**Plug-in time delay relay with socket**

**Who and why**
- Control-cabinet builders and maintenance fitters need a motor or valve to start a set time after its supply arrives.
- A failed timer must be changed in seconds, without touching the wiring.

**What it does**
- On-delay; two changeover contacts, 3 A at 250 V resistive, behind a 6 A fuse.
- Four full scales: 1 s, 10 s, 60 s and 6 min, within 10%. Range and time are set from the front.
- Ready again within 1 s of losing its supply.
- Shows supply and output state.

**Supply**
- 200 to 220 V, 50/60 Hz; at most 5 VA.

**Must fit**
- Octal plug, IEC 60067: eight 2.36 x 10 mm pins on a 17.45 mm circle, 8 x 15 mm post keyed between pins 1 and 8. Supply 2 and 7; common 1 with 4 closed, 3 open; common 8 with 5 closed, 6 open.
- 35 mm rail, IEC 60715, or two M4 screws 33 mm apart.
- Wires to 1.5 mm², fitted with a screwdriver.

**Limits**
- 45 mm wide, 65 mm high, 105 mm from the mounting plate when on a 7.5 mm deep rail.
- Timer without socket: 150 g.
- Unplugs by hand with 15 to 60 N. Leaves the rail with one screwdriver and under 30 N.
- An optional hold-down must be possible.

**Environment and safety**
- Closed cabinet, -10 to 50 °C, no earth wire.
- Live metal to the rail and to the operated front: 3 mm through air, 4 mm over surfaces.
- Mouldings that carry live metal: flame class V-0.

**Business**
- 100,000 a year; factory cost of timer and socket together at most €8.
- We have a toolroom, presses, moulding machines and assembly lines. Suppliers nearby offer turning, springs, die casting, extrusion, circuit boards, rubber, plating and printed prototypes.

---

## What mains in a 45 mm slot asks

The socket stays wired and the timer leaves it, so there are two assemblies. Three loads follow from the brief:

- **Unplugging, 60 N.** The pull runs from the case through its snaps to the plug, and from the socket to the rail. The plug sits over the rail's centre, so hooks and latch take 30 N each.
- **Contact current, 3 A,** from wire to wire through terminal, pin, lead and relay.
- **Mains everywhere.** With no earth wire, distance and plastic must do all the protecting.

I give the case 40 x 50 x 58 mm. The depth adds up as 21 for the socket, 58 for the case and 9.5 for the knob: 88.5 mm from the socket's back.

## Choices that shape the layout

| Question | Chosen | Alternative | Why it loses |
|---|---|---|---|
| Low voltage from 220 V | Dropping capacitor | Small transformer | About 32 x 27 x 24 mm and 80 g, over half the mass allowance, and dearer |
| Place for supply and relay | Board on edge, 45.2 x 43 = 1,944 mm² | Second deck behind the face, 35.6 x 45.6 = 1,623 mm² | A sixth less area, and the relay cover takes 31 x 15 mm of it |
| Output relay | Made here | Bought two-pole relay | Saves many tools, but I expect it to be the dearest bought part, and its coil would dictate the capacitor |
| Reaching the range switch | Insulating bars to a window beside it | Window over the switch | Face to switch top is 77.9 - 74.5 = 3.4 mm; we need 4 |
| Loading the socket's contacts | From behind | From the front | The bay would have to pass the 8.1 mm pad, so no ledge could hold the pad down |
| Latch spring | Leaf moulded with the latch | Separate steel spring | One more piece to buy and fit, 100,000 times |

The cost aim decides the first, third and last rows.

## A relay that runs on 8 mA

The capacitor passes only a small current, so the coil needs many turns: 13,500 of 0.04 mm wire. Over the enamel that wire is 0.046 mm, so it takes 13,500 x 0.046² = 28.6 mm² of a room of 2.0 x 17.25 = 34.5 mm², or 83%.

The armature swings 5° on the yoke's edge. Its tail meets the pusher 7.8 mm below the hinge and moves it 7.8 x sin 5° = 0.68 mm. Of this, about 0.17 is free play, 0.35 throws the blades and 0.16 is overtravel. Each pole has a 0.5 mm gap. A partition in base and cover parts coil from contacts.

## Time from one knob and two sliders

Two sliders with two positions each give four ranges. The potentiometer's track covers 280° and the scale 250°. I turn the knob's flat by (280 - 250)/2 = 15°, so that the track begins at the zero tick. The scale disc reads 0 to 10 on one face and 0 to 6 on the other; with the timer unplugged, the knob pulls off to turn it over.

The range bars run under the face plate. From the window to the switch opening the path is at least 1 mm of plate, 4.2 along the channel and 1 through its floor: 6.2 mm.

## Holding wire, pin and rail

Each phosphor bronze strip joins a pad to two leaves that are to grip a pin. Pad and nut plate are 8.1 mm wide under a 7.2 mm bay, so the walls hold them down and stop them turning. Tightening squeezes only metal. The screw's captive washer rises with it. Beside the screw there is 1.8 mm for the wire.

Two fixed hooks take the rail's upper lip and an acetal latch the lower one. Its leaf is an estimated 3.2 N/mm, preloaded 0.5 mm and drawn 1.6 mm further. At the stop that is 2.1 x 3.2 = 6.7 N. At the leaf's root, 3.15 x 2.1 mm, the stress is 6.7 x 13.9 / 2.32 = 40 MPa; acetal yields at about 65 at 23 °C. Whether the leaf keeps its preload through years at 50 °C is still to be tested.

## Materials and processes at 100,000 a year

| Pieces | Material | Process | What it asks |
|---|---|---|---|
| Socket body, back and terminal guards, plug base, carrier, relay base, bobbin, pusher, range bars | PBT-GF30 V0 | Injection moulding | Cored walls, 0.5° draft |
| Case, face plate | ABS V0 | Injection moulding | Even walls; slides for the case's snap slots |
| Scale disc | ABS | Injection moulding | Ticks sunk in both faces |
| Relay cover; knob | Clear PC V0; PC | Injection moulding | Knob ribs along the pull |
| Latch | Acetal | Injection moulding | Spring in the parting direction |
| Socket strips; relay blades | Phosphor bronze | Stamping | Generous bends |
| Relay terminals, fixed contacts, coil pins | Brass C260, tinned | Stamping | Holes clear of bends |
| Plug pins | Brass C260, nickel plated | Cold heading | Short solder cup |
| Yoke, armature | Steel DC01 | Stamping, annealing | Bends clear of holes |
| Core | Cold-heading steel C10C | Cold heading, annealing | Short head |
| Contact rivets | Fine silver | Cold heading | Short heads |
| Nut plates | Steel DC01, zinc plated | Stamping, tapping | Sound webs round the thread |
| Voltage tag | PET | Die cutting | Round corners |

We buy the potentiometer with its insulating shaft, washer and nut, the two-way switch, the header, the M3.5 x 6 screws with captive washers, and four 2.2 x 9.5 tapping screws. Boards are FR4; their electronic parts, two lamps among them, are bought too.

## Assembly without turning back

1. Lay the socket body face down; drop in strips and nut plates. Slide the latch into the back, fit the back and drive its four screws. Add the terminal screws, then glue a guard over each row.
2. Press the contacts into the relay base. Add pusher, magnet and armature, gauge the contacts, then glue the cover.
3. Clamp potentiometer and front board to the carrier with one nut, and join the main board.
4. Solder the 65 mm leads into the pins with the plug held 45 mm away, then clip the carrier into the base.
5. Trim full scale, then snap the case on.
6. Fit range bars, tag, face plate, disc and knob. Plug in and test.

## Verdict on each target

| Target | Result |
|---|---|
| 45 mm wide | Met: 40 |
| 65 mm high | Met: 55.6 from latch eye to case lugs; 57.2 with the latch drawn |
| 105 mm deep on the rail | Met: 88.5 - 4 + 7.5 = 92 |
| 150 g | To be weighed; I expect under 100 |
| €8 | Not costed; capacitor supply, own relay and moulded spring serve it |
| Octal plug, rail, M4 screws at 33 mm | Met: pins 2.36 x 10 on 17.45 mm, post 8 x 15, keyed and wired as asked; rail seat 35.3 for 35; holes at least 4.5 wide, 33 apart |
| Wires to 1.5 mm² | Met: 1.8 mm beside the screw, for a solid wire 1.4 mm thick |
| 3 A contacts | To be tested once the strips grip, also with a short circuit behind the 6 A fuse; the AWG22 leads see 3 / 0.33 = 9 A/mm², and the board's copper tracks more, so their warming must be worked out |
| 200 to 220 V, 5 VA | To be tested; estimates: pulls in from 196 V at worst, draws 3.7 VA |
| Full scales within 10% | To be tested; estimate 4.7% after trimming |
| Ready within 1 s | To be tested |
| Supply and output shown | To be tested; two lamps on the front board have their openings in the face |
| Unplugs with 15 to 60 N | Missed as drawn: throat and pin both measure 2.36 mm, so the strips must close further; then force, snaps and latch are to be tested up to 60 N |
| Leaves the rail under 30 N | To be tested; estimate about 5 |
| 3 and 4 mm to live metal | Met: nearest nut to rail, round the back cover's edge, 3.5 + 1.2 = 4.7 (the terminal screws' tips come closer, but behind the cover's solid floor); range window 6.2; lamp holes 77.9 - 72 = 5.9 down to the board |
| V-0 | Met by the grades chosen |
| -10 to 50 °C | To be tested; 1 W over 0.0124 m² at 8 W/m²K warms the case about 10 K, and the heat of 3 A in contacts, leads and tracks has yet to be added |
| Optional hold-down | Side pockets with catches are there; the hooks are not designed |

What stays open, or limits the use:

- The strips' throat measures 2.36 mm, the same as the pin. The last die station must close it further, and that setting decides the grip; how far has to be worked out before the die is made.
- A hot coil with the worst parts may need 196 V to pull in, so a sagging 200 V supply has little margin. Capacitor and coil must be worked out again for more, within 5 VA at 50 and 60 Hz.
- The 0.5 mm contact gap switches but does not isolate. Inductive loads may be broken only up to 0.3 A, so a larger motor needs a contactor; the buyer has yet to say whether that will do.
- Nothing clamps the socket along the rail; end stops must.

What I don't accept is open terminals: the cabinet's door stands open when a timer is changed, and without a guard, pulling the timer would bare screws at up to 250 V, 4 mm down in bays that are open at the end. So a guard 1.5 mm thick is glued over each row, in the 3 mm between socket and timer. Its 6.4 mm holes pass a screwdriver, but a fingertip 8 mm wide enters them by only 4 - √(4² - 3.2²) = 1.6 mm. The screw heads lie 19.5 - 14 = 5.5 mm down, or 4.1 with a 1.4 mm wire clamped. The holes are also too small for the washers, so no screw can fall out.

Tongues close the bays' ends down to the wires. The mouths below them stay open, 13.2 - 8 = 5.2 mm high, with the washers 26 - 24.3 = 1.7 mm behind. That a test finger stops short of the washers there is still to be tested.

design.py (build123d, millimetres) builds the pieces and their assembly, and ends with product, the parts list, where each made piece names the folder of its shop programs. Its other words: bodies: what moves as one, the first standing still; joins: how the copies of a body hold; joints: a tree, each at 0 in the pose drawn; after: joints that move first; holds_by: the pair that keeps a setting, or hand, or load; stops: copies that meet at the end of a range; followers: pushed along until they touch; order: each copy with the way it comes from, and how far; show: about six seconds of the product at work; stands: false if it is held, hung or bolted down; mounted: what a wall, door or bench holds; comes_out: pulls right out; flexes: a piece that bends as the hinge; in_place: wound, tied or threaded where it sits; limbs: a latch, tab or flap that bends as part of its piece; yearly: how many are made in a year; spec: the ratings, loads, sizes and flows of such a product; tools: tool points with their payload; harnesses: wires and cables with their ends, holds and runs, cut to length. Part 1 of 2:

FILE: design.py
"""Plug-in on-delay timer, 220 V, two changeover contacts of 3 A, on its octal rail socket.

Pieces have Z toward the dial and Y up. Sizes that end in _Z are heights above the socket's back.
"""
from math import atan2, cos, degrees, dist, radians, sin, tan

from build123d import *


DRAFT, SHUT_OFF = 0.5, 3
WALL, PLAY, BOARD_T = 1.5, 0.15, 1.6

# Octal plug, IEC 60067: pins 1 to 8, keyed between 1 and 8
PIN_D, PIN_L, PIN_CIRCLE, PIN_POINT = 2.36, 10, 17.45, 0.5
POST_D, POST_L, KEY_W, KEY_R = 8, 15, 2.2, 5.1
PINS = [(PIN_CIRCLE / 2 * sin(radians(22.5 + 45 * k)), -PIN_CIRCLE / 2 * cos(radians(22.5 + 45 * k))) for k in range(8)]
COLLAR_D, COLLAR_T, PIN_GRIP, FLARE_D, FLARE_T, CUP_D, CUP_DEPTH = 3.4, 0.7, 3, 3.2, 0.4, 1.4, 2.4

# Socket body
SOCKET_W, SOCKET_H, SOCKET_Z, BOSS_D, BOSS_Z = 40, 52, 18, 26, 21
ROOM_W, ROOM_H, END_WALL, BARRIER_T = 35, 31.8, 1.4, 1.2
FIX_PITCH, FIX_D, FIX_SEAT_W, FIX_SEAT_D, FIX_SEAT_Z, FIX_WALL = 33, 4.5, 7.8, 9.3, 15.4, 0.9
FLUTE_Y, FLUTE_D, DIMPLE_D, DIMPLE_DEPTH = 23.1, 1.7, 1.2, 0.4
POCKET_Y, POCKET_W, POCKET_Z, POCKET_DEPTH, CATCH_H, CATCH_DEPTH = 9.6, 6.2, 10, 0.9, 1.8, 1.6
TIE_X, TIE_D, TIE_L, TIE_HEAD_D = 15.5, 2.2, 9.5, 4.2  # screws of the back cover
TIES = [(i * TIE_X, j * POCKET_Y) for i in (-1, 1) for j in (-1, 1)]

# Rail foot, IEC 60715 TH35
RAIL_W, RAIL_Z, LIP_SLOT, LIP_GRIP, FLOOR_Z = 35.3, 4, 1.2, 1.25, 5.2
FOOT_RIB_Y, FOOT_RIB_W, HOOK_W = 7, 3.6, 5

# Terminals, M3.5
BAY_PITCH, BAY_Y, BAY_W, MOUTH_W, MOUTH_Z = 9.4, 21, 7.2, 6, 8
SCREW_D, SCREW_L, SCREW_PITCH, SCREW_NECK, SCREW_HOLE = 3.5, 6, 0.6, 3, 3.7
WASHER_W, WASHER_T, WASHER_R = 6.6, 1, 0.6
NUT_W, NUT_L, NUT_T = 8.1, 6.4, 1.6
COVER_W = 3 * BAY_PITCH + NUT_W + PLAY
GUARD_Y, GUARD_HOLE, TONGUE_Z = 14.2, 6.4, 13.2
BAYS = [(column * BAY_PITCH, row * BAY_Y) for column, row in
        [(0.5, -1), (1.5, -1), (1.5, 1), (0.5, 1), (-0.5, 1), (-1.5, 1), (-1.5, -1), (-0.5, -1)]]

# Contact strips
STRIP_T, STRIP_Z, STRIP_R, STRIP_PLAY, LINK_W, LINK_Y = 0.4, 10.3, 0.8, 0.1, 3, 15.4
NECK_W, NECK_L, LEAF_W, LEAF_L, LEAF_LEAN, LIP_L, LIP_BEND = 1.8, 2, 2.4, 5.9, 5, 0.9, 35
BAY_Z = STRIP_Z + STRIP_T
LINKS = [(pin, (x, y * LINK_Y / BAY_Y)) for pin, (x, y) in zip(PINS, BAYS)]

# Rail latch
LATCH_W, LATCH_Z, LATCH_BAR, LATCH_TRAVEL = 18.4, 0.7, 1.4, 1.6
FLANGE_W, FLANGE_Z, EYE_W, EYE_OUT = 21, 2.5, 9, 3
STOP_X, STOP_W, PULL_STOP_X, PULL_STOP_W = 6.4, 2.4, 10, 1.1
SPRING_Y, SPRING_ROOT, SPRING_TIP, BEAD_R, SPRING_PRELOAD = 3.3, 2.1, 1.4, 0.9, 0.5
SPRING_X = LATCH_BAR - LATCH_W / 2

# Case
CASE_W, CASE_H, CASE_L, CASE_R = 40, 50, 58, 1.3
RECESS_W, RECESS_H, RECESS_DEPTH = 36.6, 45.6, 2.1
LUG_PITCH, LUG_W, LUG_H, LUG_L = 8.8, 1.8, 1.6, 3.8
SLOT_W, SLOT_FROM, SLOT_H = 9.6, 2.2, 1.6
NOTCH_PITCH, NOTCH_W, NOTCH_H = 29, 4.4, 1.5
NECK_D, NECK_BORE, SCALE_KEY_W, SCALE_KEY_ANGLE = 9.6, 7.6, 2.4, 150
FRONT_Z = BOSS_Z + CASE_L

# Face
PLATE_T, PLATE_Z, PLATE_GATE = 1, FRONT_Z - RECESS_DEPTH, (-11, 0)
WINDOW, WINDOW_X, WINDOW_Y = 5, 10, 19.1
NICK_PITCH, NICK_W, NICK_DEPTH = 10, 2.4, 0.2
LAMP_D, LAMP_X, LAMP_Y = 3.05, 15.7, 11.5
TAG_W, TAG_H, TAG_T, TAG_R = 8, 6.4, 0.2, 0.5
SCALE_D, SCALE_T, SCALE_SWEEP, FRONT_TICKS, BACK_TICKS, TICK_R = 34, 1.1, 250, 51, 61, 15.6
BAR_T, BAR_L, FORK_T, FORK_H, CHANNEL_FLOOR = 1, 13.7, 1, 1, 1
BAR_Z = PLATE_Z - BAR_T - PLAY

# Knob
KNOB_D, KNOB_H, KNOB_LIP, GRIP_D, RIBS, RIB_R = 33.4, 9.2, 1.2, 32.7, 120, 0.35
RINGS, RING_PITCH, HUB_D, HUB_SEAT, CRUSH, CRUSH_R = 10, 0.6, 7.2, 4.5, 0.1, 0.3
SCALLOP_R, SCALLOP_AT, POINTER_ANGLE, KNOB_TRAVEL = 4.8, 15.8, -63, 300
KNOB_Z = FRONT_Z + 0.3

# Plug base, carrier and boards
BASE_W, BASE_H = CASE_W - 2 * (WALL + PLAY), CASE_H - 2 * (WALL + PLAY)
BASE_T, BASE_RIM, BARB, CLIP_BARB = 2, 7, 0.7, 1.4
LEG_X, LEG_W, LEG_FOOT_W, CLIP_H, CARRIER_T, CARRIER_W = -2, 13, 8, 2.5, 1.6, 21.5
GUIDE_Y, GUIDE_L, GUIDE_T, DOWEL_Y, DOWEL_D, DOWEL_HOLE, BUSH_HOLE = 20, 2.4, 1.4, 17, 2, 2.3, 7.2
FRONT_BOARD_W, FRONT_BOARD_H, FRONT_BOARD_Z = 35.6, 45.6, 70.4
MAIN_BOARD_L, MAIN_BOARD_H, MAIN_BOARD_X = 45.2, 43, -15.2
CARRIER_Z = FRONT_BOARD_Z - CARRIER_T
MAIN_BOARD_Z = CARRIER_Z - 2 * PLAY
LEG_L, LEG_Y = CARRIER_Z - BOSS_Z - BASE_T, BASE_H / 2 - WALL - PLAY
GUIDES = [(MAIN_BOARD_X + BOARD_T / 2 + side * (BOARD_T + GUIDE_T + 0.2) / 2, end * GUIDE_Y) for side in (-1, 1) for end in (-1, 1)]
LEAD_L, LEAD_PADS = 65, [(35, -2.5), (35, -18.5), (35, -7.5), (35, 2.5), (35, 7.5), (35, 17.5), (40, 15), (35, 12.5)]  # of pins 1 to 8

# Output relay: X runs from the coil to the contacts, Z up from the main board
RELAY_AT, RELAY_X = (23.25, 12.2), -8.15
RELAY_L, RELAY_W, RELAY_FLOOR, RELAY_WALL, VENT = 28.7, 12.6, 2, 1.2, 2.6
PARTITION_X, PARTITION_ROOT, SEAT_T, SEAT_FROM, SEAT_TO, TIGHT = -6, 1.4, 2.4, 1, 5, 0.06
CORE_X, CORE_D, CORE_SPIGOT, CORE_RIVET, POLE_D, POLE_T, POLE_HEIGHT = -16.2, 4, 3, 4.2, 6.5, 0.7, 24
COIL_D, BOBBIN_T, BOBBIN_FOOT, WIRE_SLOT_Y = 10, 0.85, 2, 1.6
IRON_T, IRON_W, IRON_R, YOKE_TOE, YOKE_LUG, YOKE_LUG_TO = 1.2, 10.4, 0.6, 3.4, 1, 12
HINGE_X, HINGE_W, HINGE_NOTCH, EAR_H, ARMATURE_SWING = -9.3, 7.2, 1.5, 1.6, 5
TAIL_X, TAIL_HEIGHT = -7.5, 15
PUSHER_W, PUSHER_T, PUSHER_HEIGHT, PRONG_W, PRONG_L, NOSE_X, PRONG_HOLE = 8.1, 1.2, 16.2, 1.1, 2.6, -0.6, 1.8
ROW_PITCH, TAB_T, TAB_W, TAB_PIN, TAB_PIN_L, CRANK_HEIGHT = 7, 0.6, 3.6, 1, 3, 8.5
BLADE_T, BLADE_W, BLADE_ROOT, BLADE_R, BLADE_PRELOAD = 0.15, 4, 7, 0.6, 4.5
TIP_D, TIP_T, TIP_HEIGHT, TIP_MARGIN, CONTACT_GAP, CONTACT_PITCH = 2, 0.5, 21.5, 1.6, 0.5, 5
RIVET_D, RIVET_HOLE, RIVET_TAIL_D, RIVET_TAIL_T = 1, 1.05, 1.5, 0.3
CRANK = CONTACT_PITCH - 2 * TIP_T - (CONTACT_GAP + BLADE_T + TAB_T) / 2
BOBBIN_H, BOBBIN_R = POLE_HEIGHT - POLE_T - IRON_T - RELAY_FLOOR, HINGE_X - IRON_T - IRON_R - CORE_X
COIL_PIN_TO = RELAY_FLOOR + IRON_T + BOBBIN_FOOT - PLAY
BLADE_LEAN = degrees(atan2(CONTACT_GAP / 2, TIP_HEIGHT - BLADE_ROOT))
PUSHER_STROKE = (POLE_HEIGHT - PUSHER_HEIGHT) * sin(radians(ARMATURE_SWING))
PARTITION_H = PUSHER_HEIGHT + PUSHER_T / 2 + 0.2
RELAY_ROOF = POLE_HEIGHT + IRON_T + (HINGE_X - CORE_X + CORE_D) * sin(radians(ARMATURE_SWING))
ROWS = (ROW_PITCH / 2, -ROW_PITCH / 2)
CONTACT_PINS = {"break": -CONTACT_PITCH, "common": (TAB_T + BLADE_T) / 2, "make": CONTACT_PITCH}
RELAY_PINS = {"coil": CORE_X - COIL_D / 2, **CONTACT_PINS}

# Bought units
POT_D, POT_L, BUSH_D, BUSH_L, BUSH_PITCH = 17, 9, 7, 6.5, 0.75
POT_PIN_X, POT_PIN_PITCH, POT_TAB_Y, POT_WASHER_T, POT_NUT_T = 12.5, 5, 7.5, 0.5, 2
SHAFT_D, SHAFT_L, SHAFT_FLAT, FLAT_L, TRACK_SWEEP = 4, 15, 3, 7, 280
GRID, SWITCH_W, SWITCH_H, SLIDER_W, SLIDER_H, SLIDER_TRAVEL = 2.54, 6.6, 2.5, 1.4, 2.1, 1.8
HEADER_X, HEADER_Y, HEADER_BACK = MAIN_BOARD_X + BOARD_T + GRID / 2, 12, 4

# The flat in the knob is turned, so that the track begins at the scale's zero and its spare end lies past full scale
FLAT_TURN = (TRACK_SWEEP - SCALE_SWEEP) / 2
KNOB_STOPS = [90 - FLAT_TURN + end * KNOB_TRAVEL / 2 for end in (-1, 1)]

AXIS_HEIGHT = SOCKET_H / 2 + EYE_OUT


def level(z):
    return Plane.XY.offset(z)


def extrude_drafted(amount, angle=DRAFT, mode=Mode.ADD):
    """Extrudes the last sketch along Z, with sides that lean in as they leave it."""
    prisms = extrude(amount=amount, mode=Mode.PRIVATE)
    start = prisms.faces().sort_by(Axis.Z)[0 if amount > 0 else -1]
    neutral = Plane(start.center(), z_dir=(0, 0, amount))
    add([prism.draft(prism.faces().sort_by(Axis.Z)[1:-1], neutral, angle) for prism in prisms.solids()], mode=mode)


def wall_between(start, end):
    """The plan of a barrier or rib."""
    (x0, y0), (x1, y1) = start, end
    with BuildSketch() as plan, Locations(((x0 + x1) / 2, (y0 + y1) / 2)):
        Rectangle(dist(start, end), BARRIER_T, rotation=degrees(atan2(y1 - y0, x1 - x0)))
    return plan.sketch


def socket_room():
    """The inside of the socket body: a chamber for each strip, ending in the pocket of its pad and nut"""
    roof = BOSS_Z - WALL
    with BuildPart() as room:
        # The pockets are wider than bay and mouth, so pad and nut lie under two ledges and behind the end wall
        with BuildSketch(level(FLOOR_Z)), Locations(*BAYS):
            Rectangle(NUT_W + 2 * PLAY, NUT_W)
        extrude_drafted(BAY_Z - FLOOR_Z)
        with BuildSketch(level(BAY_Z)):
            Rectangle(SOCKET_W, SOCKET_H)
            with GridLocations(0, 2 * BAY_Y, 1, 2):
                Rectangle(SOCKET_W, NUT_L + PLAY, mode=Mode.SUBTRACT)
        extrude_drafted(FLOOR_Z - BAY_Z, SHUT_OFF, mode=Mode.SUBTRACT)
        with BuildSketch(level(FLOOR_Z)), GridLocations(BAY_PITCH, 0, 4, 1):
            Rectangle(LINK_W + 2 * PLAY, 2 * BAY_Y)
        extrude_drafted(BAY_Z - FLOOR_Z)
        with BuildSketch(level(FLOOR_Z)):
            Rectangle(ROOM_W, ROOM_H)
        extrude_drafted(SOCKET_Z - WALL - FLOOR_Z)
        with BuildSketch(level(FLOOR_Z)):
            Circle(BOSS_D / 2 - WALL + PLAY)
        extrude_drafted(roof - FLOOR_Z)
        # Sleeves round the post and the seats of the fixing screws, bosses for the cover's screws
        with BuildSketch(level(roof)):
            Circle(POST_D / 2 + WALL)
            with GridLocations(FIX_PITCH, 0, 2, 1):
                Circle(FIX_SEAT_D / 2 + FIX_WALL)
                RectangleRounded(FIX_PITCH - BOSS_D + 2 * WALL, FIX_SEAT_W + 2 * FIX_WALL, FIX_WALL)
            with GridLocations(2 * TIE_X + 2, 2 * POCKET_Y, 2, 2):
                SlotCenterToCenter(2, 2 * TIE_D + 0.2)
        extrude_drafted(FLOOR_Z - roof, mode=Mode.SUBTRACT)
        with BuildSketch(level(roof)), Locations((0, -KEY_R)):
            Rectangle(KEY_W + 2.4, 2.8)
        extrude_drafted(FLOOR_Z - roof, mode=Mode.SUBTRACT)
        # Barriers between the strips, and a post over each strip
        barriers = [((-ROOM_W / 2, 0), (ROOM_W / 2, 0)), ((0, -LINK_Y - 1), (0, LINK_Y + 1))]
        for i, j in (1, 1), (1, -1), (-1, 1), (-1, -1):
            barriers += [((0, 0), (6.7 * i, 6.7 * j)), ((6.3 * i, 6.1 * j), (BAY_PITCH * i, (LINK_Y + 1) * j))]
        for ends in barriers:
            with BuildSketch(level(roof)):
                add(wall_between(*ends))
            extrude_drafted(FLOOR_Z - roof, mode=Mode.SUBTRACT)
        with BuildSketch(level(roof)), Locations(*[0.4 * Vector(pin) + 0.6 * Vector(end) for pin, end in LINKS]):
            Circle(WALL / 2)
        extrude_drafted(BAY_Z - roof, mode=Mode.SUBTRACT)
        # Pilot holes
        with BuildSketch(level(FLOOR_Z)), Locations(*TIES):
            Circle(0.95)
        extrude_drafted(TIE_L)
    return room.part


def make_socket_body():
    with BuildPart() as body:
        for height in SOCKET_Z - FLOOR_Z, -FLOOR_Z:
            with BuildSketch(level(FLOOR_Z)):
                Rectangle(SOCKET_W, SOCKET_H)
                with GridLocations(SOCKET_W + 0.3, 2 * FLUTE_Y, 2, 2):
                    Circle(FLUTE_D / 2, mode=Mode.SUBTRACT)
            extrude_drafted(height)
        chamfer(body.edges().group_by(Axis.Z)[-1].filter_by(Axis.X), 2)
        # Seats of the fixing screws, and the boss that the timer stops on
        with BuildSketch(level(SOCKET_Z)):
            Rectangle(SOCKET_W + 2, FIX_SEAT_W)
        extrude_drafted(FIX_SEAT_Z - SOCKET_Z, mode=Mode.SUBTRACT)
        with BuildSketch(level(FIX_SEAT_Z)):
            Circle(BOSS_D / 2)
        extrude_drafted(BOSS_Z - FIX_SEAT_Z)
        with BuildSketch(level(BOSS_Z)), GridLocations(FIX_PITCH, 0, 2, 1):
            Circle(FIX_SEAT_D / 2)  # room for an ISO 7045 M4 head on an ISO 7089 washer
        extrude_drafted(FIX_SEAT_Z - BOSS_Z, mode=Mode.SUBTRACT)
        add(socket_room(), mode=Mode.SUBTRACT)
        # Terminal bays and their mouths
        with BuildSketch(level(SOCKET_Z)), GridLocations(BAY_PITCH, 2 * BAY_Y + 2, 4, 2):
            Rectangle(BAY_W, BAY_W + 2)
        extrude_drafted(BAY_Z - SOCKET_Z, mode=Mode.SUBTRACT)
        with BuildSketch(level(BAY_Z)), GridLocations(BAY_PITCH, SOCKET_H, 4, 2):
            Rectangle(MOUTH_W, 4)
        extrude_drafted(MOUTH_Z - BAY_Z, mode=Mode.SUBTRACT)
        # Octal socket, IEC 60067
        with BuildSketch(level(BOSS_Z)):
            Circle(POST_D / 2 + 0.25)
        extrude_drafted(FLOOR_Z - BOSS_Z, mode=Mode.SUBTRACT)
        with BuildSketch(level(BOSS_Z)):
            Rectangle(KEY_W + 0.5, KEY_R + 0.3, align=(Align.CENTER, Align.MAX))
        extrude_drafted(FLOOR_Z - BOSS_Z, mode=Mode.SUBTRACT)
        with Locations(level(BOSS_Z)), Locations(*PINS):
            CounterSinkHole(1.4, 1.65, depth=WALL)
        # Fixing holes, M4
        with BuildSketch(level(FIX_SEAT_Z)), GridLocations(FIX_PITCH, 0, 2, 1):
            Circle(FIX_D / 2 + 0.09)
        extrude_drafted(FLOOR_Z - FIX_SEAT_Z, mode=Mode.SUBTRACT)
        with BuildSketch(level(RAIL_Z)), GridLocations(FIX_PITCH, 0, 2, 1):
            Circle(FIX_D / 2 + 0.09)
        extrude(amount=FLOOR_Z - RAIL_Z, mode=Mode.SUBTRACT)
        # Seat of the back cover, open at the latch's end
        with BuildSketch(), Locations((0, -END_WALL)):
            Rectangle(COVER_W + 0.35, SOCKET_H + 0.2)
        extrude_drafted(FLOOR_Z, mode=Mode.SUBTRACT)
        # Stop posts of the latch, with a lead-in that loads its spring
        with BuildSketch(level(FLOOR_Z)), Locations((0, (END_WALL - SOCKET_H) / 2)), GridLocations(2 * STOP_X, 0, 2, 1):
            Rectangle(STOP_W, END_WALL)
        extrude_drafted(LATCH_Z - FLOOR_Z)
        with BuildSketch(Plane.YZ), Locations((END_WALL - SOCKET_H / 2, LATCH_Z)):
            Polygon((0, 0), (0, 1.4), (-SPRING_PRELOAD - 0.2, 0), align=None)
        extrude(amount=LATCH_W / 2, both=True, mode=Mode.SUBTRACT)
        with BuildSketch(level(FLOOR_Z)), Locations((0, (END_WALL - SOCKET_H) / 2)), GridLocations(2 * PULL_STOP_X, 0, 2, 1):
            Rectangle(PULL_STOP_W, END_WALL)
        extrude_drafted(FLANGE_Z + PLAY - FLOOR_Z)
        # Rail recess between the feet, IEC 60715 TH35
        with BuildSketch():
            Rectangle(SOCKET_W + 2, RAIL_W + 0.1)
            with GridLocations(0, 2 * FOOT_RIB_Y, 1, 2):
                Rectangle(SOCKET_W + 2, FOOT_RIB_W, mode=Mode.SUBTRACT)
        extrude_drafted(RAIL_Z, mode=Mode.SUBTRACT)
        # Pockets and catches for hold-down hooks
        pockets = [(-SOCKET_W / 2, POCKET_Y), (SOCKET_W / 2, -POCKET_Y)]
        with BuildSketch(level(POCKET_Z)), Locations(*pockets):
            Rectangle(2 * POCKET_DEPTH, POCKET_W)
        extrude(amount=SOCKET_Z, mode=Mode.SUBTRACT)
        with BuildSketch(level(POCKET_Z)), Locations(*pockets):
            Rectangle(2 * CATCH_DEPTH, POCKET_W)
        extrude(amount=CATCH_H, mode=Mode.SUBTRACT)
        # Two dimples in the upper end
        with BuildSketch(Plane.XZ.offset(-SOCKET_H / 2)), Locations((0, FLOOR_Z)), GridLocations(2 * BAY_PITCH, 0, 2, 1):
            Circle(DIMPLE_D / 2)
        extrude(amount=DIMPLE_DEPTH, mode=Mode.SUBTRACT)
    return body.part


def make_back_cover():
    width, top, bottom = COVER_W, SOCKET_H / 2 - END_WALL - PLAY, -SOCKET_H / 2
    with BuildPart() as cover:
        with BuildSketch(level(RAIL_Z)) as floor, Locations((0, (top + bottom) / 2)):
            Rectangle(width, top - bottom)
        extrude(amount=FLOOR_Z - RAIL_Z)
        with BuildSketch(level(RAIL_Z)):
            with GridLocations(FIX_PITCH + 2, 0, 2, 1):
                SlotCenterToCenter(2, FIX_D + 0.3)
            with Locations((-STOP_X, bottom), (STOP_X, bottom)):
                Rectangle(STOP_W + 2 * PLAY, 2 * (END_WALL + PLAY))
            with Locations((-PULL_STOP_X, bottom), (PULL_STOP_X, bottom)):
                Rectangle(PULL_STOP_W + 3 * PLAY, 2 * (END_WALL + PLAY))
        extrude(amount=FLOOR_Z - RAIL_Z, mode=Mode.SUBTRACT)
        # Feet beside the rail and ribs in its trough, cored out
        with BuildSketch(level(RAIL_Z)):
            add(floor.sketch_local)
            Rectangle(width, RAIL_W, mode=Mode.SUBTRACT)
            with GridLocations(0, 2 * FOOT_RIB_Y, 1, 2):
                Rectangle(width, FOOT_RIB_W)
        extrude_drafted(-RAIL_Z)
        with BuildSketch():
            with Locations((0, (top + RAIL_W / 2) / 2)), GridLocations(11.7, 0, 3, 1):
                Rectangle(10.4, 4)
            with Locations((0, (bottom - RAIL_W / 2) / 2)), GridLocations(29, 0, 2, 1):
                Rectangle(4.8, 5.6)
            with GridLocations(0, 2 * FOOT_RIB_Y, 1, 2):
                Rectangle(2 * (TIE_X - 3), 1.2)
            with GridLocations(2 * TIE_X + 3, 2 * POCKET_Y, 2, 2):
                SlotCenterToCenter(3, TIE_HEAD_D + 0.6)
        extrude_drafted(RAIL_Z, mode=Mode.SUBTRACT)
        # Four screws tie the body to the foot; their heads lie in the rail's trough
        with Locations(*TIES):
            Hole(TIE_D / 2 + PLAY)
        # T-slot of the latch
        for slot_w, slot_z in (LATCH_W, 0), (FLANGE_W, FLANGE_Z):
            with BuildSketch(Plane.XZ.offset(-bottom)), Locations((0, (slot_z + RAIL_Z) / 2)):
                Rectangle(slot_w + 3 * PLAY, RAIL_Z - slot_z + PLAY)
            extrude(amount=bottom + RAIL_W / 2 - 1, taper=DRAFT, mode=Mode.SUBTRACT)
        # Fixed hooks behind the rail's upper lip
        edge, face = RAIL_W / 2, RAIL_Z - LIP_SLOT
        with BuildSketch(Plane.YZ.offset(-BAY_PITCH), Plane.YZ.offset(BAY_PITCH)):
            Polygon((edge + 0.5, face), (edge - 1.6, face), (edge - 1.6, face - 1.2), (edge + 0.5, 0), align=None)
        extrude(amount=HOOK_W / 2, both=True)
        # Seats of the nuts, and a rib under each strip that also stiffens the floor
        rest = STRIP_Z - STRIP_PLAY - FLOOR_Z
        with BuildSketch(level(FLOOR_Z)), Locations(*BAYS), GridLocations(NUT_W - 2, 0, 2, 1):
            Rectangle(BARRIER_T, NUT_L - 1)
        extrude_drafted(rest - NUT_T)
        with BuildSketch(level(FLOOR_Z)):
            add([wall_between(*ends) for ends in LINKS])
        extrude_drafted(rest)
        with BuildSketch(level(FLOOR_Z)):
            with Locations(*PINS):
                Circle(NECK_W / 2)
            with GridLocations(BAY_PITCH, 2 * LINK_Y + 1.6, 4, 2):
                SlotCenterToCenter(1.6, NECK_W, rotation=90)
        extrude_drafted(rest)
    return cover.part


def make_rail_latch():
    """A frame round one leaf spring. Its origin lies on the socket's lower end face."""
    nose, top, flange = (SOCKET_H - RAIL_W) / 2, RAIL_Z - PLAY, END_WALL + LATCH_TRAVEL
    with BuildPart() as latch:
        with BuildSketch(level(LATCH_Z)) as frame:
            with Locations((0, -LATCH_BAR)):
                Rectangle(LATCH_W, nose + LATCH_BAR - 0.2, align=(Align.CENTER, Align.MIN))
            with Locations((0, -(EYE_OUT + LATCH_BAR) / 2)):
                Trapezoid(EYE_W, EYE_OUT - LATCH_BAR, 45, rotation=180)
            fillet(frame.vertices().filter_by_position(Axis.Y, -EYE_OUT, 0), 1)
            Rectangle(LATCH_W - 2 * LATCH_BAR, SPRING_Y + SPRING_ROOT + 0.8, align=(Align.CENTER, Align.MIN), mode=Mode.SUBTRACT)
            RectangleRounded(5, 2 * (EYE_OUT - LATCH_BAR), 0.8, mode=Mode.SUBTRACT)  # screwdriver eye
            Trapezoid(2 * STOP_X - STOP_W - 0.8, 0.85, 60, align=(Align.CENTER, Align.MIN))  # brace of the eye
            # A stop post of the body preloads the spring's bead with 1.6 N; 5.3 N frees the rail
            Polygon((SPRING_X, SPRING_Y), (STOP_X, END_WALL + 0.1), (STOP_X, END_WALL + 0.1 + SPRING_TIP),
                    (SPRING_X, SPRING_Y + SPRING_ROOT), align=None)
            with Locations((STOP_X - 0.3, END_WALL + BEAD_R - SPRING_PRELOAD)):
                Circle(BEAD_R)
        extrude(amount=top - LATCH_Z)
        # Flanges, whose ends meet the body's pull stops
        with BuildSketch(level(FLANGE_Z)), Locations((0, flange)), GridLocations((LATCH_W + FLANGE_W) / 2, 0, 2, 1):
            Rectangle((FLANGE_W - LATCH_W) / 2, nose - 0.2 - flange, align=(Align.CENTER, Align.MIN))
        extrude(amount=top - FLANGE_Z)
        # Nose with its lead-in, behind the rail's lower lip
        face = RAIL_Z - LIP_SLOT
        with BuildSketch(Plane.YZ):
            Polygon((nose - 0.2, LATCH_Z), (nose + 0.1, LATCH_Z), (nose + LIP_GRIP, face - 0.4),
                    (nose + LIP_GRIP, face), (nose - 0.2, face), align=None)
        extrude(amount=LATCH_W / 2, both=True)
    return latch.part


def strip_reach(number):
    """From pin 3, 4, 5 or 6 to its terminal."""
    return tuple(bay - pin for bay, pin in zip(BAYS[number - 1], PINS[number - 1]))


def strip_outline(number):
    """The flat part of a strip, anticlockwise from its neck; its pad covers the nut."""
    x, y = strip_reach(number)
    steps = [(0, NECK_W, NECK_L), (x, LINK_W, y - BAY_Y + LINK_Y), (x, LINK_W, y - NUT_L / 2),
             (x, NUT_W, y - NUT_L / 2), (x, NUT_W, y + NUT_L / 2)]
    return [(u + side * width / 2, v) for side in (1, -1) for u, width, v in steps[::side]]


def make_strip(number):
    """A terminal pad and two sprung leaves that grip the pin"""
    x, y = strip_reach(number)
    bend = STRIP_R + STRIP_T / 2
    with BuildPart() as strip:
        with BuildSketch(Plane.XZ):
            with BuildLine():
                root = JernArc((NECK_W / 2, STRIP_T / 2), (1, 0), bend, 90 + LEAF_LEAN)
                leaf = PolarLine(root @ 1, LEAF_L, direction=root % 1)
                throat = JernArc(leaf @ 1, leaf % 1, bend, -LIP_BEND)
                PolarLine(throat @ 1, LIP_L, direction=throat % 1)
            trace(line_width=STRIP_T)
        extrude(amount=LEAF_W / 2, both=True)
        mirror(about=Plane.YZ)
        with BuildSketch() as flat:
            Polygon((-NECK_W / 2, -LEAF_W / 2), (NECK_W / 2, -LEAF_W / 2), *strip_outline(number), align=None)
            fillet(flat.vertices().filter_by_position(Axis.Y, NECK_L, y), STRIP_T)
            with Locations((x, y)):
                Circle(SCREW_HOLE / 2, mode=Mode.SUBTRACT)
        extrude(amount=STRIP_T)
    return strip.part


def make_clamp_washer():
    """Captive on the screw's neck, so that it rises with it; its pressed rim bites the wire"""
    with BuildPart() as washer:
        with BuildSketch():
            RectangleRounded(WASHER_W, WASHER_W, WASHER_R)
            Circle(SCREW_NECK / 2 + 0.1, mode=Mode.SUBTRACT)
        extrude(amount=WASHER_T)
        with BuildSketch():
            Rectangle(WASHER_W - 2 * WASHER_R, WASHER_W - 2 * WASHER_R)
        extrude(amount=0.2, taper=45, mode=Mode.SUBTRACT)
    return washer.part


def make_pan_screw(d, length, head_d, head_h):
    with BuildPart() as screw:
        with BuildSketch():
            Circle(head_d / 2)
        extrude(amount=head_h)
        fillet(screw.edges().sort_by(Axis.Z)[-1], head_h / 2)
        for angle in 0, 90:
            with BuildSketch(Plane.XZ.rotated((0, 0, angle))):
                Polygon((-d / 2, head_h), (-d / 6, head_h / 3), (d / 6, head_h / 3), (d / 2, head_h), align=None)
            extrude(amount=d / 9, both=True, mode=Mode.SUBTRACT)
        with BuildSketch():
            Circle(d / 2)
        extrude(amount=-length)
    return screw.part


def make_terminal_screw():
    """M3.5; its thread is rolled once the washer is on its neck"""
    with BuildPart() as screw:
        add(make_pan_screw(SCREW_D, SCREW_L, 6, 2.3))
        with BuildSketch():
            Circle(SCREW_D / 2)
            Circle(SCREW_NECK / 2, mode=Mode.SUBTRACT)
        extrude(amount=-WASHER_T - 0.2, mode=Mode.SUBTRACT)
    return screw.part


def make_terminal_nut():
    """A tapped plate, too wide for the bay and its mouth"""
    with BuildPart() as nut:
        with BuildSketch():
            RectangleRounded(NUT_W, NUT_L, NUT_T / 2)
            Circle(SCREW_D / 2, mode=Mode.SUBTRACT)
        extrude(amount=NUT_T)
    return nut.part


def make_terminal_guard():
    """Lies on the socket's face over one row of terminals, with a hole for the driver over each screw"""
    edge = SOCKET_H / 2 - 0.2
    with BuildPart() as guard:
        with BuildSketch(), Locations((0, (GUARD_Y + edge) / 2)):
            Rectangle(SOCKET_W - 4 * PLAY, edge - GUARD_Y)
        extrude_drafted(WALL)
        # Tongues close the bays' ends above the wires
        with BuildSketch(), Locations((0, edge - BARRIER_T / 2)), GridLocations(BAY_PITCH, 0, 4, 1):
            Rectangle(BAY_W - 2 * PLAY, BARRIER_T)
        extrude_drafted(TONGUE_Z - SOCKET_Z)
        with BuildSketch(), Locations((0, BAY_Y)), GridLocations(BAY_PITCH, 0, 4, 1):
            Circle(GUARD_HOLE / 2)
        extrude_drafted(WALL, mode=Mode.SUBTRACT)
    return guard.part


def make_plug_base():
    with BuildPart() as base:
        with BuildSketch():
            RectangleRounded(BASE_W, BASE_H, 0.8)
        extrude(amount=SLOT_FROM)
        with BuildSketch(level(SLOT_FROM)):
            RectangleRounded(BASE_W, BASE_H, 0.8)
        extrude_drafted(BASE_RIM - SLOT_FROM)
        with BuildSketch(level(BASE_RIM)):
            Rectangle(BASE_W - 2 * WALL + 0.1, BASE_H - 2 * WALL + 0.1)
        extrude_drafted(BASE_T - BASE_RIM, mode=Mode.SUBTRACT)
        # Tabs that stop in the case's notches, barbs that catch in its slots
        with BuildSketch(), GridLocations(0, NOTCH_PITCH, 1, 2):
            Rectangle(CASE_W - 0.2, NOTCH_W - 2 * PLAY)
        extrude(amount=NOTCH_H)
        x, ledge = BASE_W / 2, SLOT_FROM + PLAY
        with BuildSketch(Plane.XZ):
            Polygon((x - 0.2, ledge), (x + BARB, ledge), (x + BARB, ledge + 0.2), (x - 0.2, ledge + SLOT_H + 0.1), align=None)
            mirror(about=Plane.YZ)
        extrude(amount=SLOT_W / 2 - 0.3, both=True)
        # Keyed post, IEC 60067
        with BuildSketch():
            Circle(POST_D / 2)
        extrude_drafted(-POST_L)
        chamfer(base.edges().sort_by(Axis.Z)[0], 0.6)
        with BuildSketch():
            Rectangle(KEY_W, KEY_R, align=(Align.CENTER, Align.MAX))
        extrude_drafted(1 - POST_L)
        with BuildSketch(level(BASE_T)):
            Circle(POST_D / 2 - WALL)
        extrude_drafted(-POST_L, mode=Mode.SUBTRACT)
        # Seats of the pins
        with BuildSketch(level(BASE_T)), Locations(*PINS):
            Circle(PIN_D)
        extrude_drafted(PIN_GRIP - BASE_T, SHUT_OFF)
        with Locations(*PINS), Locations(Rot(180, 0, 0)):
            CounterBoreHole(1.2, COLLAR_D / 2 + 0.1, COLLAR_T, depth=PIN_GRIP)
        # Guides of the main board, windows for the carrier's clips
        with BuildSketch(level(BASE_T)), Locations(*GUIDES):
            Rectangle(GUIDE_T, GUIDE_L + 2)
        extrude_drafted(3)
        with BuildSketch(level(BASE_T)), Locations((WALL - x, -GUIDE_Y), (WALL - x, GUIDE_Y)):
            Rectangle(1, GUIDE_L + 2)
        extrude_drafted(3)
        with BuildSketch(level(BASE_T)), Locations((LEG_X, 0)), GridLocations(0, BASE_H, 1, 2):
            Rectangle(LEG_FOOT_W + 0.6, 4)
        extrude(amount=CLIP_H + PLAY, mode=Mode.SUBTRACT)
    return base.part


def make_pin():
    """Its tail is a solder cup, flared over the base"""
    r, top = PIN_D / 2, PIN_GRIP + FLARE_T
    with BuildPart() as pin:
        with BuildSketch(Plane.XZ) as half:
            Polygon((0, -PIN_L), (r, -PIN_L), (r, 0), (COLLAR_D / 2, 0), (COLLAR_D / 2, COLLAR_T), (r, COLLAR_T),
                    (r, PIN_GRIP), (FLARE_D / 2, PIN_GRIP), (FLARE_D / 2, top), (CUP_D / 2, top),
                    (CUP_D / 2, top - CUP_DEPTH), (0, top - CUP_DEPTH), align=None)
            chamfer(half.vertices().group_by(Axis.Y)[0].sort_by(Axis.X)[-1], PIN_POINT)
        revolve(axis=Axis.Z)
    return pin.part


def leg_taper():
    """The outline of the carrier's legs, which narrow toward their clips."""
    with BuildPart() as taper:
        with BuildSketch(Plane.XZ), Locations((LEG_X, 0)):
            Polygon((LEG_W / 2, 0), (-LEG_W / 2, 0), (-LEG_FOOT_W / 2, -LEG_L), (LEG_FOOT_W / 2, -LEG_L), align=None)
        extrude(amount=BASE_H, both=True)
    return taper.part


def make_carrier():
    """A deck for the potentiometer and the front board, on two legs that clip into the base"""
    y = LEG_Y - (LEG_L - CLIP_H) * tan(radians(DRAFT))
    with BuildPart() as carrier:
        with BuildSketch(Plane.YZ.offset(LEG_X)):
            Polygon((y, 0), (y - CARRIER_T - 0.1, 0), (LEG_Y - CARRIER_T, -LEG_L), (LEG_Y - 0.3, -LEG_L),
                    (LEG_Y + CLIP_BARB, CLIP_H - 0.5 - LEG_L), (LEG_Y + CLIP_BARB, CLIP_H - LEG_L),
                    (LEG_Y, CLIP_H - LEG_L), align=None)
            mirror(about=Plane.YZ)
        extrude(amount=LEG_W / 2, both=True)
        add(leg_taper(), mode=Mode.INTERSECT)
        with BuildSketch():
            with Locations((LEG_X + LEG_W / 2, 0)):
                Rectangle(CARRIER_W, 2 * y, align=(Align.MAX, Align.CENTER))
            Circle(POT_D / 2)
            Circle(BUSH_HOLE / 2, mode=Mode.SUBTRACT)
            with Locations((0, POT_TAB_Y)):
                Rectangle(2.8, 1.5, mode=Mode.SUBTRACT)
            with Locations((HEADER_X, HEADER_Y)):
                RectangleRounded(GRID + 1, 3 * GRID + 1, 0.5, mode=Mode.SUBTRACT)
            with Locations((0, -WINDOW_Y)), GridLocations(3 * GRID, 0, 2, 1):  # room for the range switch's joints
                RectangleRounded(GRID, 2 * GRID + 1, 0.5, mode=Mode.SUBTRACT)
        extrude(amount=CARRIER_T)
        with BuildSketch(), Locations(*GUIDES):
            Rectangle(GUIDE_T, GUIDE_L)
        extrude_drafted(-2.5)
        with BuildSketch(level(CARRIER_T)), Locations((0, DOWEL_Y)):
            Circle(DOWEL_D / 2)
        extrude_drafted(BOARD_T + 0.4)
    return carrier.part


POT_PINS = [(POT_PIN_X, k * POT_PIN_PITCH) for k in (-1, 0, 1)]
SWITCH_PINS = [(i * 1.5 * GRID, j * GRID / 2) for i in (-1, 1) for j in (-1, 1)]
HEADER_ROW = MAIN_BOARD_Z - FRONT_BOARD_Z + HEADER_BACK


def make_front_board():
    """Timing chip, lamps and range switch"""
    with BuildPart() as board:
        with BuildSketch():
            Rectangle(FRONT_BOARD_W, FRONT_BOARD_H)
            Circle(BUSH_HOLE / 2, mode=Mode.SUBTRACT)
            with Locations((0, DOWEL_Y)):
                Circle(DOWEL_HOLE / 2, mode=Mode.SUBTRACT)
            with Locations(*POT_PINS, *[(HEADER_X, HEADER_Y + k * GRID) for k in (-1, 0, 1)]):
                Circle(0.5, mode=Mode.SUBTRACT)
            with Locations((0, -WINDOW_Y)), Locations(*SWITCH_PINS):
                Circle(0.4, mode=Mode.SUBTRACT)
        extrude(amount=BOARD_T)
    return board.part


def make_main_board():
    """Supply and output relay; X runs back from the front edge"""
    with BuildPart() as board:
        with BuildSketch():
            Rectangle(MAIN_BOARD_L, MAIN_BOARD_H, align=(Align.MIN, Align.CENTER))
            with Locations((HEADER_ROW, HEADER_Y)), GridLocations(0, GRID, 1, 3):
                Circle(0.5, mode=Mode.SUBTRACT)
            with Locations(RELAY_AT), Locations(*[(y, x) for x in RELAY_PINS.values() for y in ROWS]):
                Circle(TAB_PIN / 2 + PLAY, mode=Mode.SUBTRACT)
        extrude(amount=BOARD_T)
    return board.part


def make_relay_base():
    """Seats the yoke and the six contacts, and parts coil from contacts and pole from pole"""
    end, yoke_x = RELAY_X + RELAY_L / 2, HINGE_X - IRON_T / 2
    seats = [(x, y) for x in CONTACT_PINS.values() for y in ROWS]
    with BuildPart() as base:
        with BuildSketch(), Locations((RELAY_X, 0)):
            Rectangle(RELAY_L, RELAY_W)
        extrude(amount=RELAY_FLOOR)
        # Grooved posts grip both edges of each contact above its pin
        with BuildSketch(level(RELAY_FLOOR)):
            with Locations(*[(x, 0) for x in CONTACT_PINS.values()]):
                Rectangle(SEAT_T, RELAY_W)
            with Locations(*seats):
                Rectangle(SEAT_T, TAB_W - 2, mode=Mode.SUBTRACT)
        extrude(amount=SEAT_TO - RELAY_FLOOR)
        with BuildSketch(level(RELAY_FLOOR)):
            add(wall_between((PARTITION_X, -RELAY_W / 2), (PARTITION_X, RELAY_W / 2)))
            add(wall_between((PARTITION_X, 0), (end, 0)))
        extrude_drafted(PARTITION_H - RELAY_FLOOR)
        with BuildSketch(level(SEAT_FROM)), Locations(*seats):
            Rectangle(TAB_T - TIGHT, TAB_W - TIGHT)
        extrude(amount=SEAT_TO - SEAT_FROM, mode=Mode.SUBTRACT)
        with BuildSketch(), Locations(*seats):
            Rectangle(TAB_T + 0.3, TAB_PIN + 0.3)
        extrude(amount=RELAY_FLOOR, mode=Mode.SUBTRACT)
        # Two cheeks take the yoke's lugs; the floor clears the core's rivet and the coil's pins
        with BuildSketch(level(RELAY_FLOOR)), Locations((PARTITION_X, 0)), GridLocations(0, RELAY_W - YOKE_LUG, 1, 2):
            Rectangle(2 * (PARTITION_X - yoke_x), YOKE_LUG, align=(Align.MAX, Align.CENTER))
        extrude_drafted(YOKE_LUG_TO - RELAY_FLOOR)
        with BuildSketch(level(SEAT_TO - 0.5)), Locations((yoke_x, 0)):
            Rectangle(IRON_T - TIGHT, RELAY_W)
        extrude(amount=YOKE_LUG_TO, mode=Mode.SUBTRACT)
        with BuildSketch(level(RELAY_FLOOR)), Locations((CORE_X, 0)):
            Circle(CORE_RIVET / 2 + 0.4)
        extrude(amount=-RELAY_FLOOR / 2, mode=Mode.SUBTRACT)
        with BuildSketch(), Locations(*[(RELAY_PINS["coil"], y) for y in ROWS]):
            Rectangle(TAB_T + 0.3, TAB_PIN + 0.3)
        extrude(amount=RELAY_FLOOR, mode=Mode.SUBTRACT)
        # Guide of the pusher
        with BuildSketch(level(PUSHER_HEIGHT - PUSHER_T / 2)), Locations((NOSE_X - PRONG_L + PUSHER_STROKE + 0.4, 0)):
            Rectangle(-PARTITION_X, PUSHER_W + 0.2, align=(Align.MAX, Align.CENTER))
        extrude(amount=2 * PUSHER_T, mode=Mode.SUBTRACT)
    return base.part


def make_relay_cover():
    """Its walls stand on the base's; a rib keeps the armature on its hinge, and the roof stops its return"""
    with BuildPart() as cover:
        with BuildSketch(level(PLAY)), Locations((RELAY_X, 0)):
            RectangleRounded(RELAY_L + PLAY + 2 * RELAY_WALL, RELAY_W + PLAY + 2 * RELAY_WALL, 1)
        extrude_drafted(RELAY_ROOF + RELAY_WALL - PLAY)
        with BuildSketch(level(PLAY)), Locations((RELAY_X, 0)):
            Rectangle(RELAY_L + PLAY, RELAY_W + PLAY)
        extrude_drafted(RELAY_ROOF - PLAY, mode=Mode.SUBTRACT)
        # The vent also clears the base's gate
        with BuildSketch(level(PLAY)), Locations((RELAY_X - RELAY_L / 2, 0)):
            Rectangle(2 * VENT, VENT)
        extrude_drafted(VENT, SHUT_OFF, mode=Mode.SUBTRACT)
        with BuildSketch(level(RELAY_ROOF)), Locations((HINGE_X + 0.3, 0)):
            Rectangle(RELAY_WALL, HINGE_W - 1)
        extrude_drafted(POLE_HEIGHT + IRON_T + 0.25 - RELAY_ROOF)
        with BuildSketch(level(RELAY_ROOF)), Locations((PARTITION_X, 0)):
            Rectangle(PARTITION_ROOT, RELAY_W + RELAY_WALL)
            Rectangle(RELAY_X + (RELAY_L + RELAY_WALL) / 2 - PARTITION_X, PARTITION_ROOT, align=(Align.MIN, Align.CENTER))
        extrude_drafted(PARTITION_H - RELAY_ROOF)
    return cover.part


def make_core():
    """Riveted to the yoke, steel on steel, before the magnet goes into the base"""
    rivet, shoulder, neck = RELAY_FLOOR, RELAY_FLOOR + IRON_T, POLE_HEIGHT - POLE_T
    steps = (CORE_RIVET, rivet - POLE_T, rivet), (CORE_SPIGOT, rivet, shoulder), (CORE_D, shoulder, neck), (POLE_D, neck, POLE_HEIGHT)
    with BuildPart() as core:
        for d, start, end in steps:
            with BuildSketch(level(start)):
                Circle(d / 2)
            extrude(amount=end - start)
    return core.part


def make_bobbin():
    """Held down by the core's pole; its square foot is keyed by the base's cheeks and carries the coil's pins"""
    barrel, heel = CORE_D / 2 + PLAY + BOBBIN_T, COIL_D / 2 + RELAY_WALL
    with BuildPart() as bobbin:
        with BuildSketch():
            with Locations((-heel, 0)):
                Rectangle(heel + BOBBIN_R, IRON_W, align=(Align.MIN, Align.CENTER))
                with GridLocations(0, 2 * WIRE_SLOT_Y, 1, 2):  # the wire's start and end leave by these slots
                    Rectangle(heel - barrel, 1, align=(Align.MIN, Align.CENTER), mode=Mode.SUBTRACT)
            with Locations(*[(-COIL_D / 2, y) for y in ROWS]):
                Rectangle(TAB_T - TIGHT, TAB_PIN - TIGHT, mode=Mode.SUBTRACT)
        extrude(amount=BOBBIN_FOOT)
        with BuildSketch(level(BOBBIN_H)):
            Circle(BOBBIN_R)
        extrude(amount=-BOBBIN_T)
        with BuildSketch():
            Circle(barrel)
        extrude(amount=BOBBIN_H)
        for end in 0, BOBBIN_H:
            with BuildSketch(level(end)):
                Circle(CORE_D / 2 + PLAY)
            extrude_drafted(BOBBIN_H / 2 - end, mode=Mode.SUBTRACT)
    return bobbin.part


def make_coil_pin():
    """Pressed into the bobbin's foot before winding"""
    with BuildPart() as pin:
        with BuildSketch(level(-TAB_PIN_L)):
            Rectangle(TAB_T, TAB_PIN)
        extrude(amount=TAB_PIN_L + COIL_PIN_TO)
    return pin.part


def make_coil():
    """The winding; the winder wraps its ends round the pins under the bobbin's foot, where they are dip soldered"""
    skein, x, wrap = 0.3, TAB_T / 2 - COIL_D / 2, -BOBBIN_FOOT - IRON_T / 2
    with BuildPart() as coil:
        with BuildSketch():
            Circle(COIL_D / 2)
            Circle(CORE_D / 2 + PLAY + BOBBIN_T, mode=Mode.SUBTRACT)
        extrude(amount=BOBBIN_H - BOBBIN_FOOT - BOBBIN_T)
        # Skeined ends and their wraps
        with BuildSketch(), Locations((x + skein, 0)), GridLocations(0, 2 * WIRE_SLOT_Y, 1, 2):
            Circle(skein / 2)
        extrude(amount=wrap)
        with BuildSketch(level(wrap)):
            with Locations((x + skein, (WIRE_SLOT_Y + ROWS[0]) / 2)):
                SlotCenterToCenter(ROWS[0] - WIRE_SLOT_Y, skein + 0.1, rotation=90)
            with Locations((-COIL_D / 2, ROWS[0])):
                RectangleRounded(TAB_T + 2 * skein, TAB_PIN + 2 * skein, skein)
                Rectangle(TAB_T, TAB_PIN, mode=Mode.SUBTRACT)
            mirror(about=Plane.XZ)
        extrude(amount=skein, both=True)
    return coil.part


def make_yoke():
    """Two lugs are pressed into the base; the armature rocks on its top edge, between two ears"""
    x, z = HINGE_X - IRON_T / 2, RELAY_FLOOR + IRON_T / 2
    with BuildPart() as yoke:
        with BuildSketch(Plane.XZ):
            with BuildLine():
                FilletPolyline((CORE_X - YOKE_TOE, z), (x, z), (x, POLE_HEIGHT + EAR_H), radius=IRON_R + IRON_T / 2)
            trace(line_width=IRON_T)
        extrude(amount=IRON_W / 2, both=True)
        with BuildSketch(level(SEAT_TO)), Locations((x, 0)):
            Rectangle(IRON_T, IRON_W + 2 * YOKE_LUG)
        extrude(amount=YOKE_LUG_TO - SEAT_TO)
        with BuildSketch(level(POLE_HEIGHT)), Locations((x, 0)):
            Rectangle(IRON_T, HINGE_W + 0.2)
        extrude(amount=EAR_H, mode=Mode.SUBTRACT)
        with Locations((CORE_X, 0)):
            Hole(CORE_SPIGOT / 2 + 0.05)
    return yoke.part


def make_armature():
    """As it lies when pulled in; the blades thrust its notches against the yoke's ears"""
    z = POLE_HEIGHT + IRON_T / 2
    with BuildPart() as armature:
        with BuildSketch(Plane.XZ):
            with BuildLine():
                FilletPolyline((CORE_X - CORE_D, z), (TAIL_X, z), (TAIL_X, TAIL_HEIGHT), radius=IRON_R + IRON_T / 2)
            trace(line_width=IRON_T)
        extrude(amount=IRON_W / 2, both=True)
        with BuildSketch(level(POLE_HEIGHT)), Locations((HINGE_X - HINGE_NOTCH / 2, 0)), GridLocations(0, IRON_W, 1, 2):
            Rectangle(HINGE_NOTCH, IRON_W - HINGE_W)
        extrude(amount=IRON_T, mode=Mode.SUBTRACT)
    return armature.part


def make_pusher():
    """The armature's tail drives it; a prong reaches through each break contact to the middle of its blade"""
    # Of its 0.68 stroke, 0.17 is free play to the bowed blades, 0.35 throws them and 0.16 is overtravel
    length = NOSE_X - (TAIL_X + IRON_T / 2 - PUSHER_STROKE)
    with BuildPart() as pusher:
        with BuildSketch(Plane.XZ), Locations((NOSE_X, PUSHER_HEIGHT)):
            RectangleRounded(length, PUSHER_T, 0.55, align=(Align.MAX, Align.CENTER))
        extrude(amount=PUSHER_W / 2, both=True)
        with Locations((NOSE_X, 0, PUSHER_HEIGHT)):
            Box(2 * PRONG_L, ROW_PITCH - PRONG_W, PUSHER_T, mode=Mode.SUBTRACT)
    return pusher.part


def make_relay_terminal():
    """Carries a blade, which bends over its top edge"""
    with BuildPart() as terminal:
        with BuildSketch(Plane.YZ), Locations((0, SEAT_FROM)):
            Rectangle(TAB_W, BLADE_ROOT - SEAT_FROM, align=(Align.CENTER, Align.MIN))
            Rectangle(TAB_PIN, SEAT_FROM + TAB_PIN_L, align=(Align.CENTER, Align.MAX))
        extrude(amount=TAB_T / 2, both=True)
    return terminal.part


def make_fixed_contact():
    """Cranked from its seat toward the blade, with a window for the pusher"""
    with BuildPart() as contact:
        with BuildSketch(Plane.XZ):
            with BuildLine():
                FilletPolyline((0, SEAT_FROM), (0, CRANK_HEIGHT), (CRANK, CRANK_HEIGHT), (CRANK, TIP_HEIGHT + TIP_MARGIN),
                               radius=1.5 * TAB_T)
            trace(line_width=TAB_T)
        extrude(amount=TAB_W / 2, both=True)
        with BuildSketch(level(SEAT_FROM)):
            Rectangle(TAB_T, TAB_PIN)
        extrude(amount=-SEAT_FROM - TAB_PIN_L)
        with Locations((CRANK, 0, PUSHER_HEIGHT)):
            Box(TAB_T, PRONG_HOLE, PRONG_HOLE, mode=Mode.SUBTRACT)
        with Locations(Plane.YZ), Locations((0, TIP_HEIGHT)):
            Hole(RIVET_HOLE / 2)
    return contact.part


def make_contact_blade():
    """Kinked at its root, so that it presses on the break contact and returns the armature"""
    # Free, its rivet would lie 1.14 past the break contact: it presses there with 0.13 N, and on the make contact with 0.24 N.
    # It is drawn straight; seated, it bows 0.2 toward the pusher
    with BuildPart() as blade:
        with BuildSketch(Plane.XZ):
            with BuildLine():
                foot = Line((0, SEAT_TO + PLAY - BLADE_ROOT), (0, 0))
                kink = JernArc(foot @ 1, foot % 1, BLADE_R + BLADE_T / 2, BLADE_LEAN)
                PolarLine(kink @ 1, TIP_HEIGHT + TIP_MARGIN - BLADE_ROOT, direction=kink % 1)
            trace(line_width=BLADE_T)
        extrude(amount=BLADE_W / 2, both=True)
        with Locations(Plane.YZ.rotated((0, -BLADE_LEAN, 0))), Locations((0, TIP_HEIGHT - BLADE_ROOT)):
            Hole(RIVET_HOLE / 2)
    return blade.part


def make_contact_rivet(grip, tail_d, tail_t):
    """Silver; on a blade its tail is upset into a second head"""
    face = grip / 2
    with BuildPart() as rivet:
        for d, start, end in (tail_d, -face - tail_t, -face), (RIVET_D, -face, face), (TIP_D, face, face + TIP_T):
            with BuildSketch(level(start)):
                Circle(d / 2)
            extrude(amount=end - start)
    return rivet.part


def make_header():
    """Right-angle pin header between the boards"""
    with BuildPart() as header:
        Box(GRID, 3 * GRID, GRID, align=(Align.CENTER, Align.CENTER, Align.MAX))
        with Locations((0, 0, -HEADER_BACK)), GridLocations(0, GRID, 1, 3):
            Box(0.64, 0.64, HEADER_BACK + 3, align=(Align.CENTER, Align.CENTER, Align.MIN))
            with Locations((0.32, 0)):
                Box(4.4, 0.64, 0.64, align=(Align.MAX, Align.CENTER, Align.CENTER))
    return header.part


def make_potentiometer():
    """17 mm, with an M7 bush and a locating tab"""
    with BuildPart() as pot:
        with BuildSketch():
            Circle(POT_D / 2)
        extrude(amount=-POT_L)
        with BuildSketch(level(-1)):
            Rectangle(POT_PIN_X + 1, 2 * POT_PIN_PITCH + 3, align=(Align.MIN, Align.CENTER))
        extrude(amount=-1.2)
        with BuildSketch(level(-1)), Locations(*POT_PINS):
            Circle(0.45)
        extrude(amount=5.2)
        with BuildSketch(), Locations((0, POT_TAB_Y)):
            Rectangle(2.6, 1.2)
        extrude(amount=1.3)
        with BuildSketch():
            Circle(BUSH_D / 2)
            Circle(SHAFT_D / 2 + 0.03, mode=Mode.SUBTRACT)
        extrude(amount=BUSH_L)
    return pot.part


def make_pot_shaft():
    """Insulating, with a flat"""
    with BuildPart() as shaft:
        with BuildSketch():
            Circle(SHAFT_D / 2)
        extrude(amount=SHAFT_L)
        with BuildSketch(level(SHAFT_L)), Locations((-SHAFT_FLAT, 0)):
            Rectangle(SHAFT_D, SHAFT_D)
        extrude(amount=-FLAT_L, mode=Mode.SUBTRACT)
    return shaft.part

def make_pot_washer():
    with BuildPart() as washer:
        with BuildSketch():
            Circle(6)
            Circle(BUSH_HOLE / 2, mode=Mode.SUBTRACT)
        extrude(amount=POT_WASHER_T)
    return washer.part


def make_pot_nut():
    with BuildPart() as nut:
        with BuildSketch():
            RegularPolygon(5, 6, major_radius=False)
            Circle(BUSH_D / 2, mode=Mode.SUBTRACT)
        extrude(amount=POT_NUT_T)
    return nut.part


def make_range_switch():
    with BuildPart() as switch:
        with BuildSketch():
            Rectangle(SWITCH_W, SWITCH_W)
        extrude(amount=SWITCH_H)
        with BuildSketch(level(SWITCH_H)), GridLocations(0, GRID, 1, 2):
            Rectangle(SLIDER_W + SLIDER_TRAVEL, SLIDER_W + 0.1)
        extrude(amount=-1, mode=Mode.SUBTRACT)
        with BuildSketch(level(1)), Locations(*SWITCH_PINS):
            Rectangle(0.3, 0.6)
        extrude(amount=-4)
        with BuildSketch(level(1)), GridLocations(0, GRID, 1, 2):
            Rectangle(3 * GRID + 0.3, 0.6)
        extrude(amount=0.3)
    return switch.part


def make_range_slider():
    with BuildPart() as slider:
        with BuildSketch():
            Rectangle(SLIDER_W, SLIDER_W)
        extrude(amount=SLIDER_H)
    return slider.part


def make_range_bar():
    """Its grip shows in the window, over 6.3 from anything live; its fork works a slider of the hidden switch."""
    fork = SLIDER_W / 2 + 0.05 + FORK_T
    with BuildPart() as bar:
        with BuildSketch(), Locations((-fork, 0)):
            Rectangle(BAR_L + fork, GRID - 0.1, align=(Align.MIN, Align.CENTER))
        extrude(amount=BAR_T)
        with BuildSketch(level(BAR_T)), Locations((WINDOW_X, 0)):
            Rectangle(1.8, 1.8)
        extrude(amount=PLATE_T)
        with BuildSketch(), GridLocations(2 * fork - FORK_T, 0, 2, 1):
            Rectangle(FORK_T, GRID - 0.1)
        extrude(amount=-FORK_H)
    return bar.part
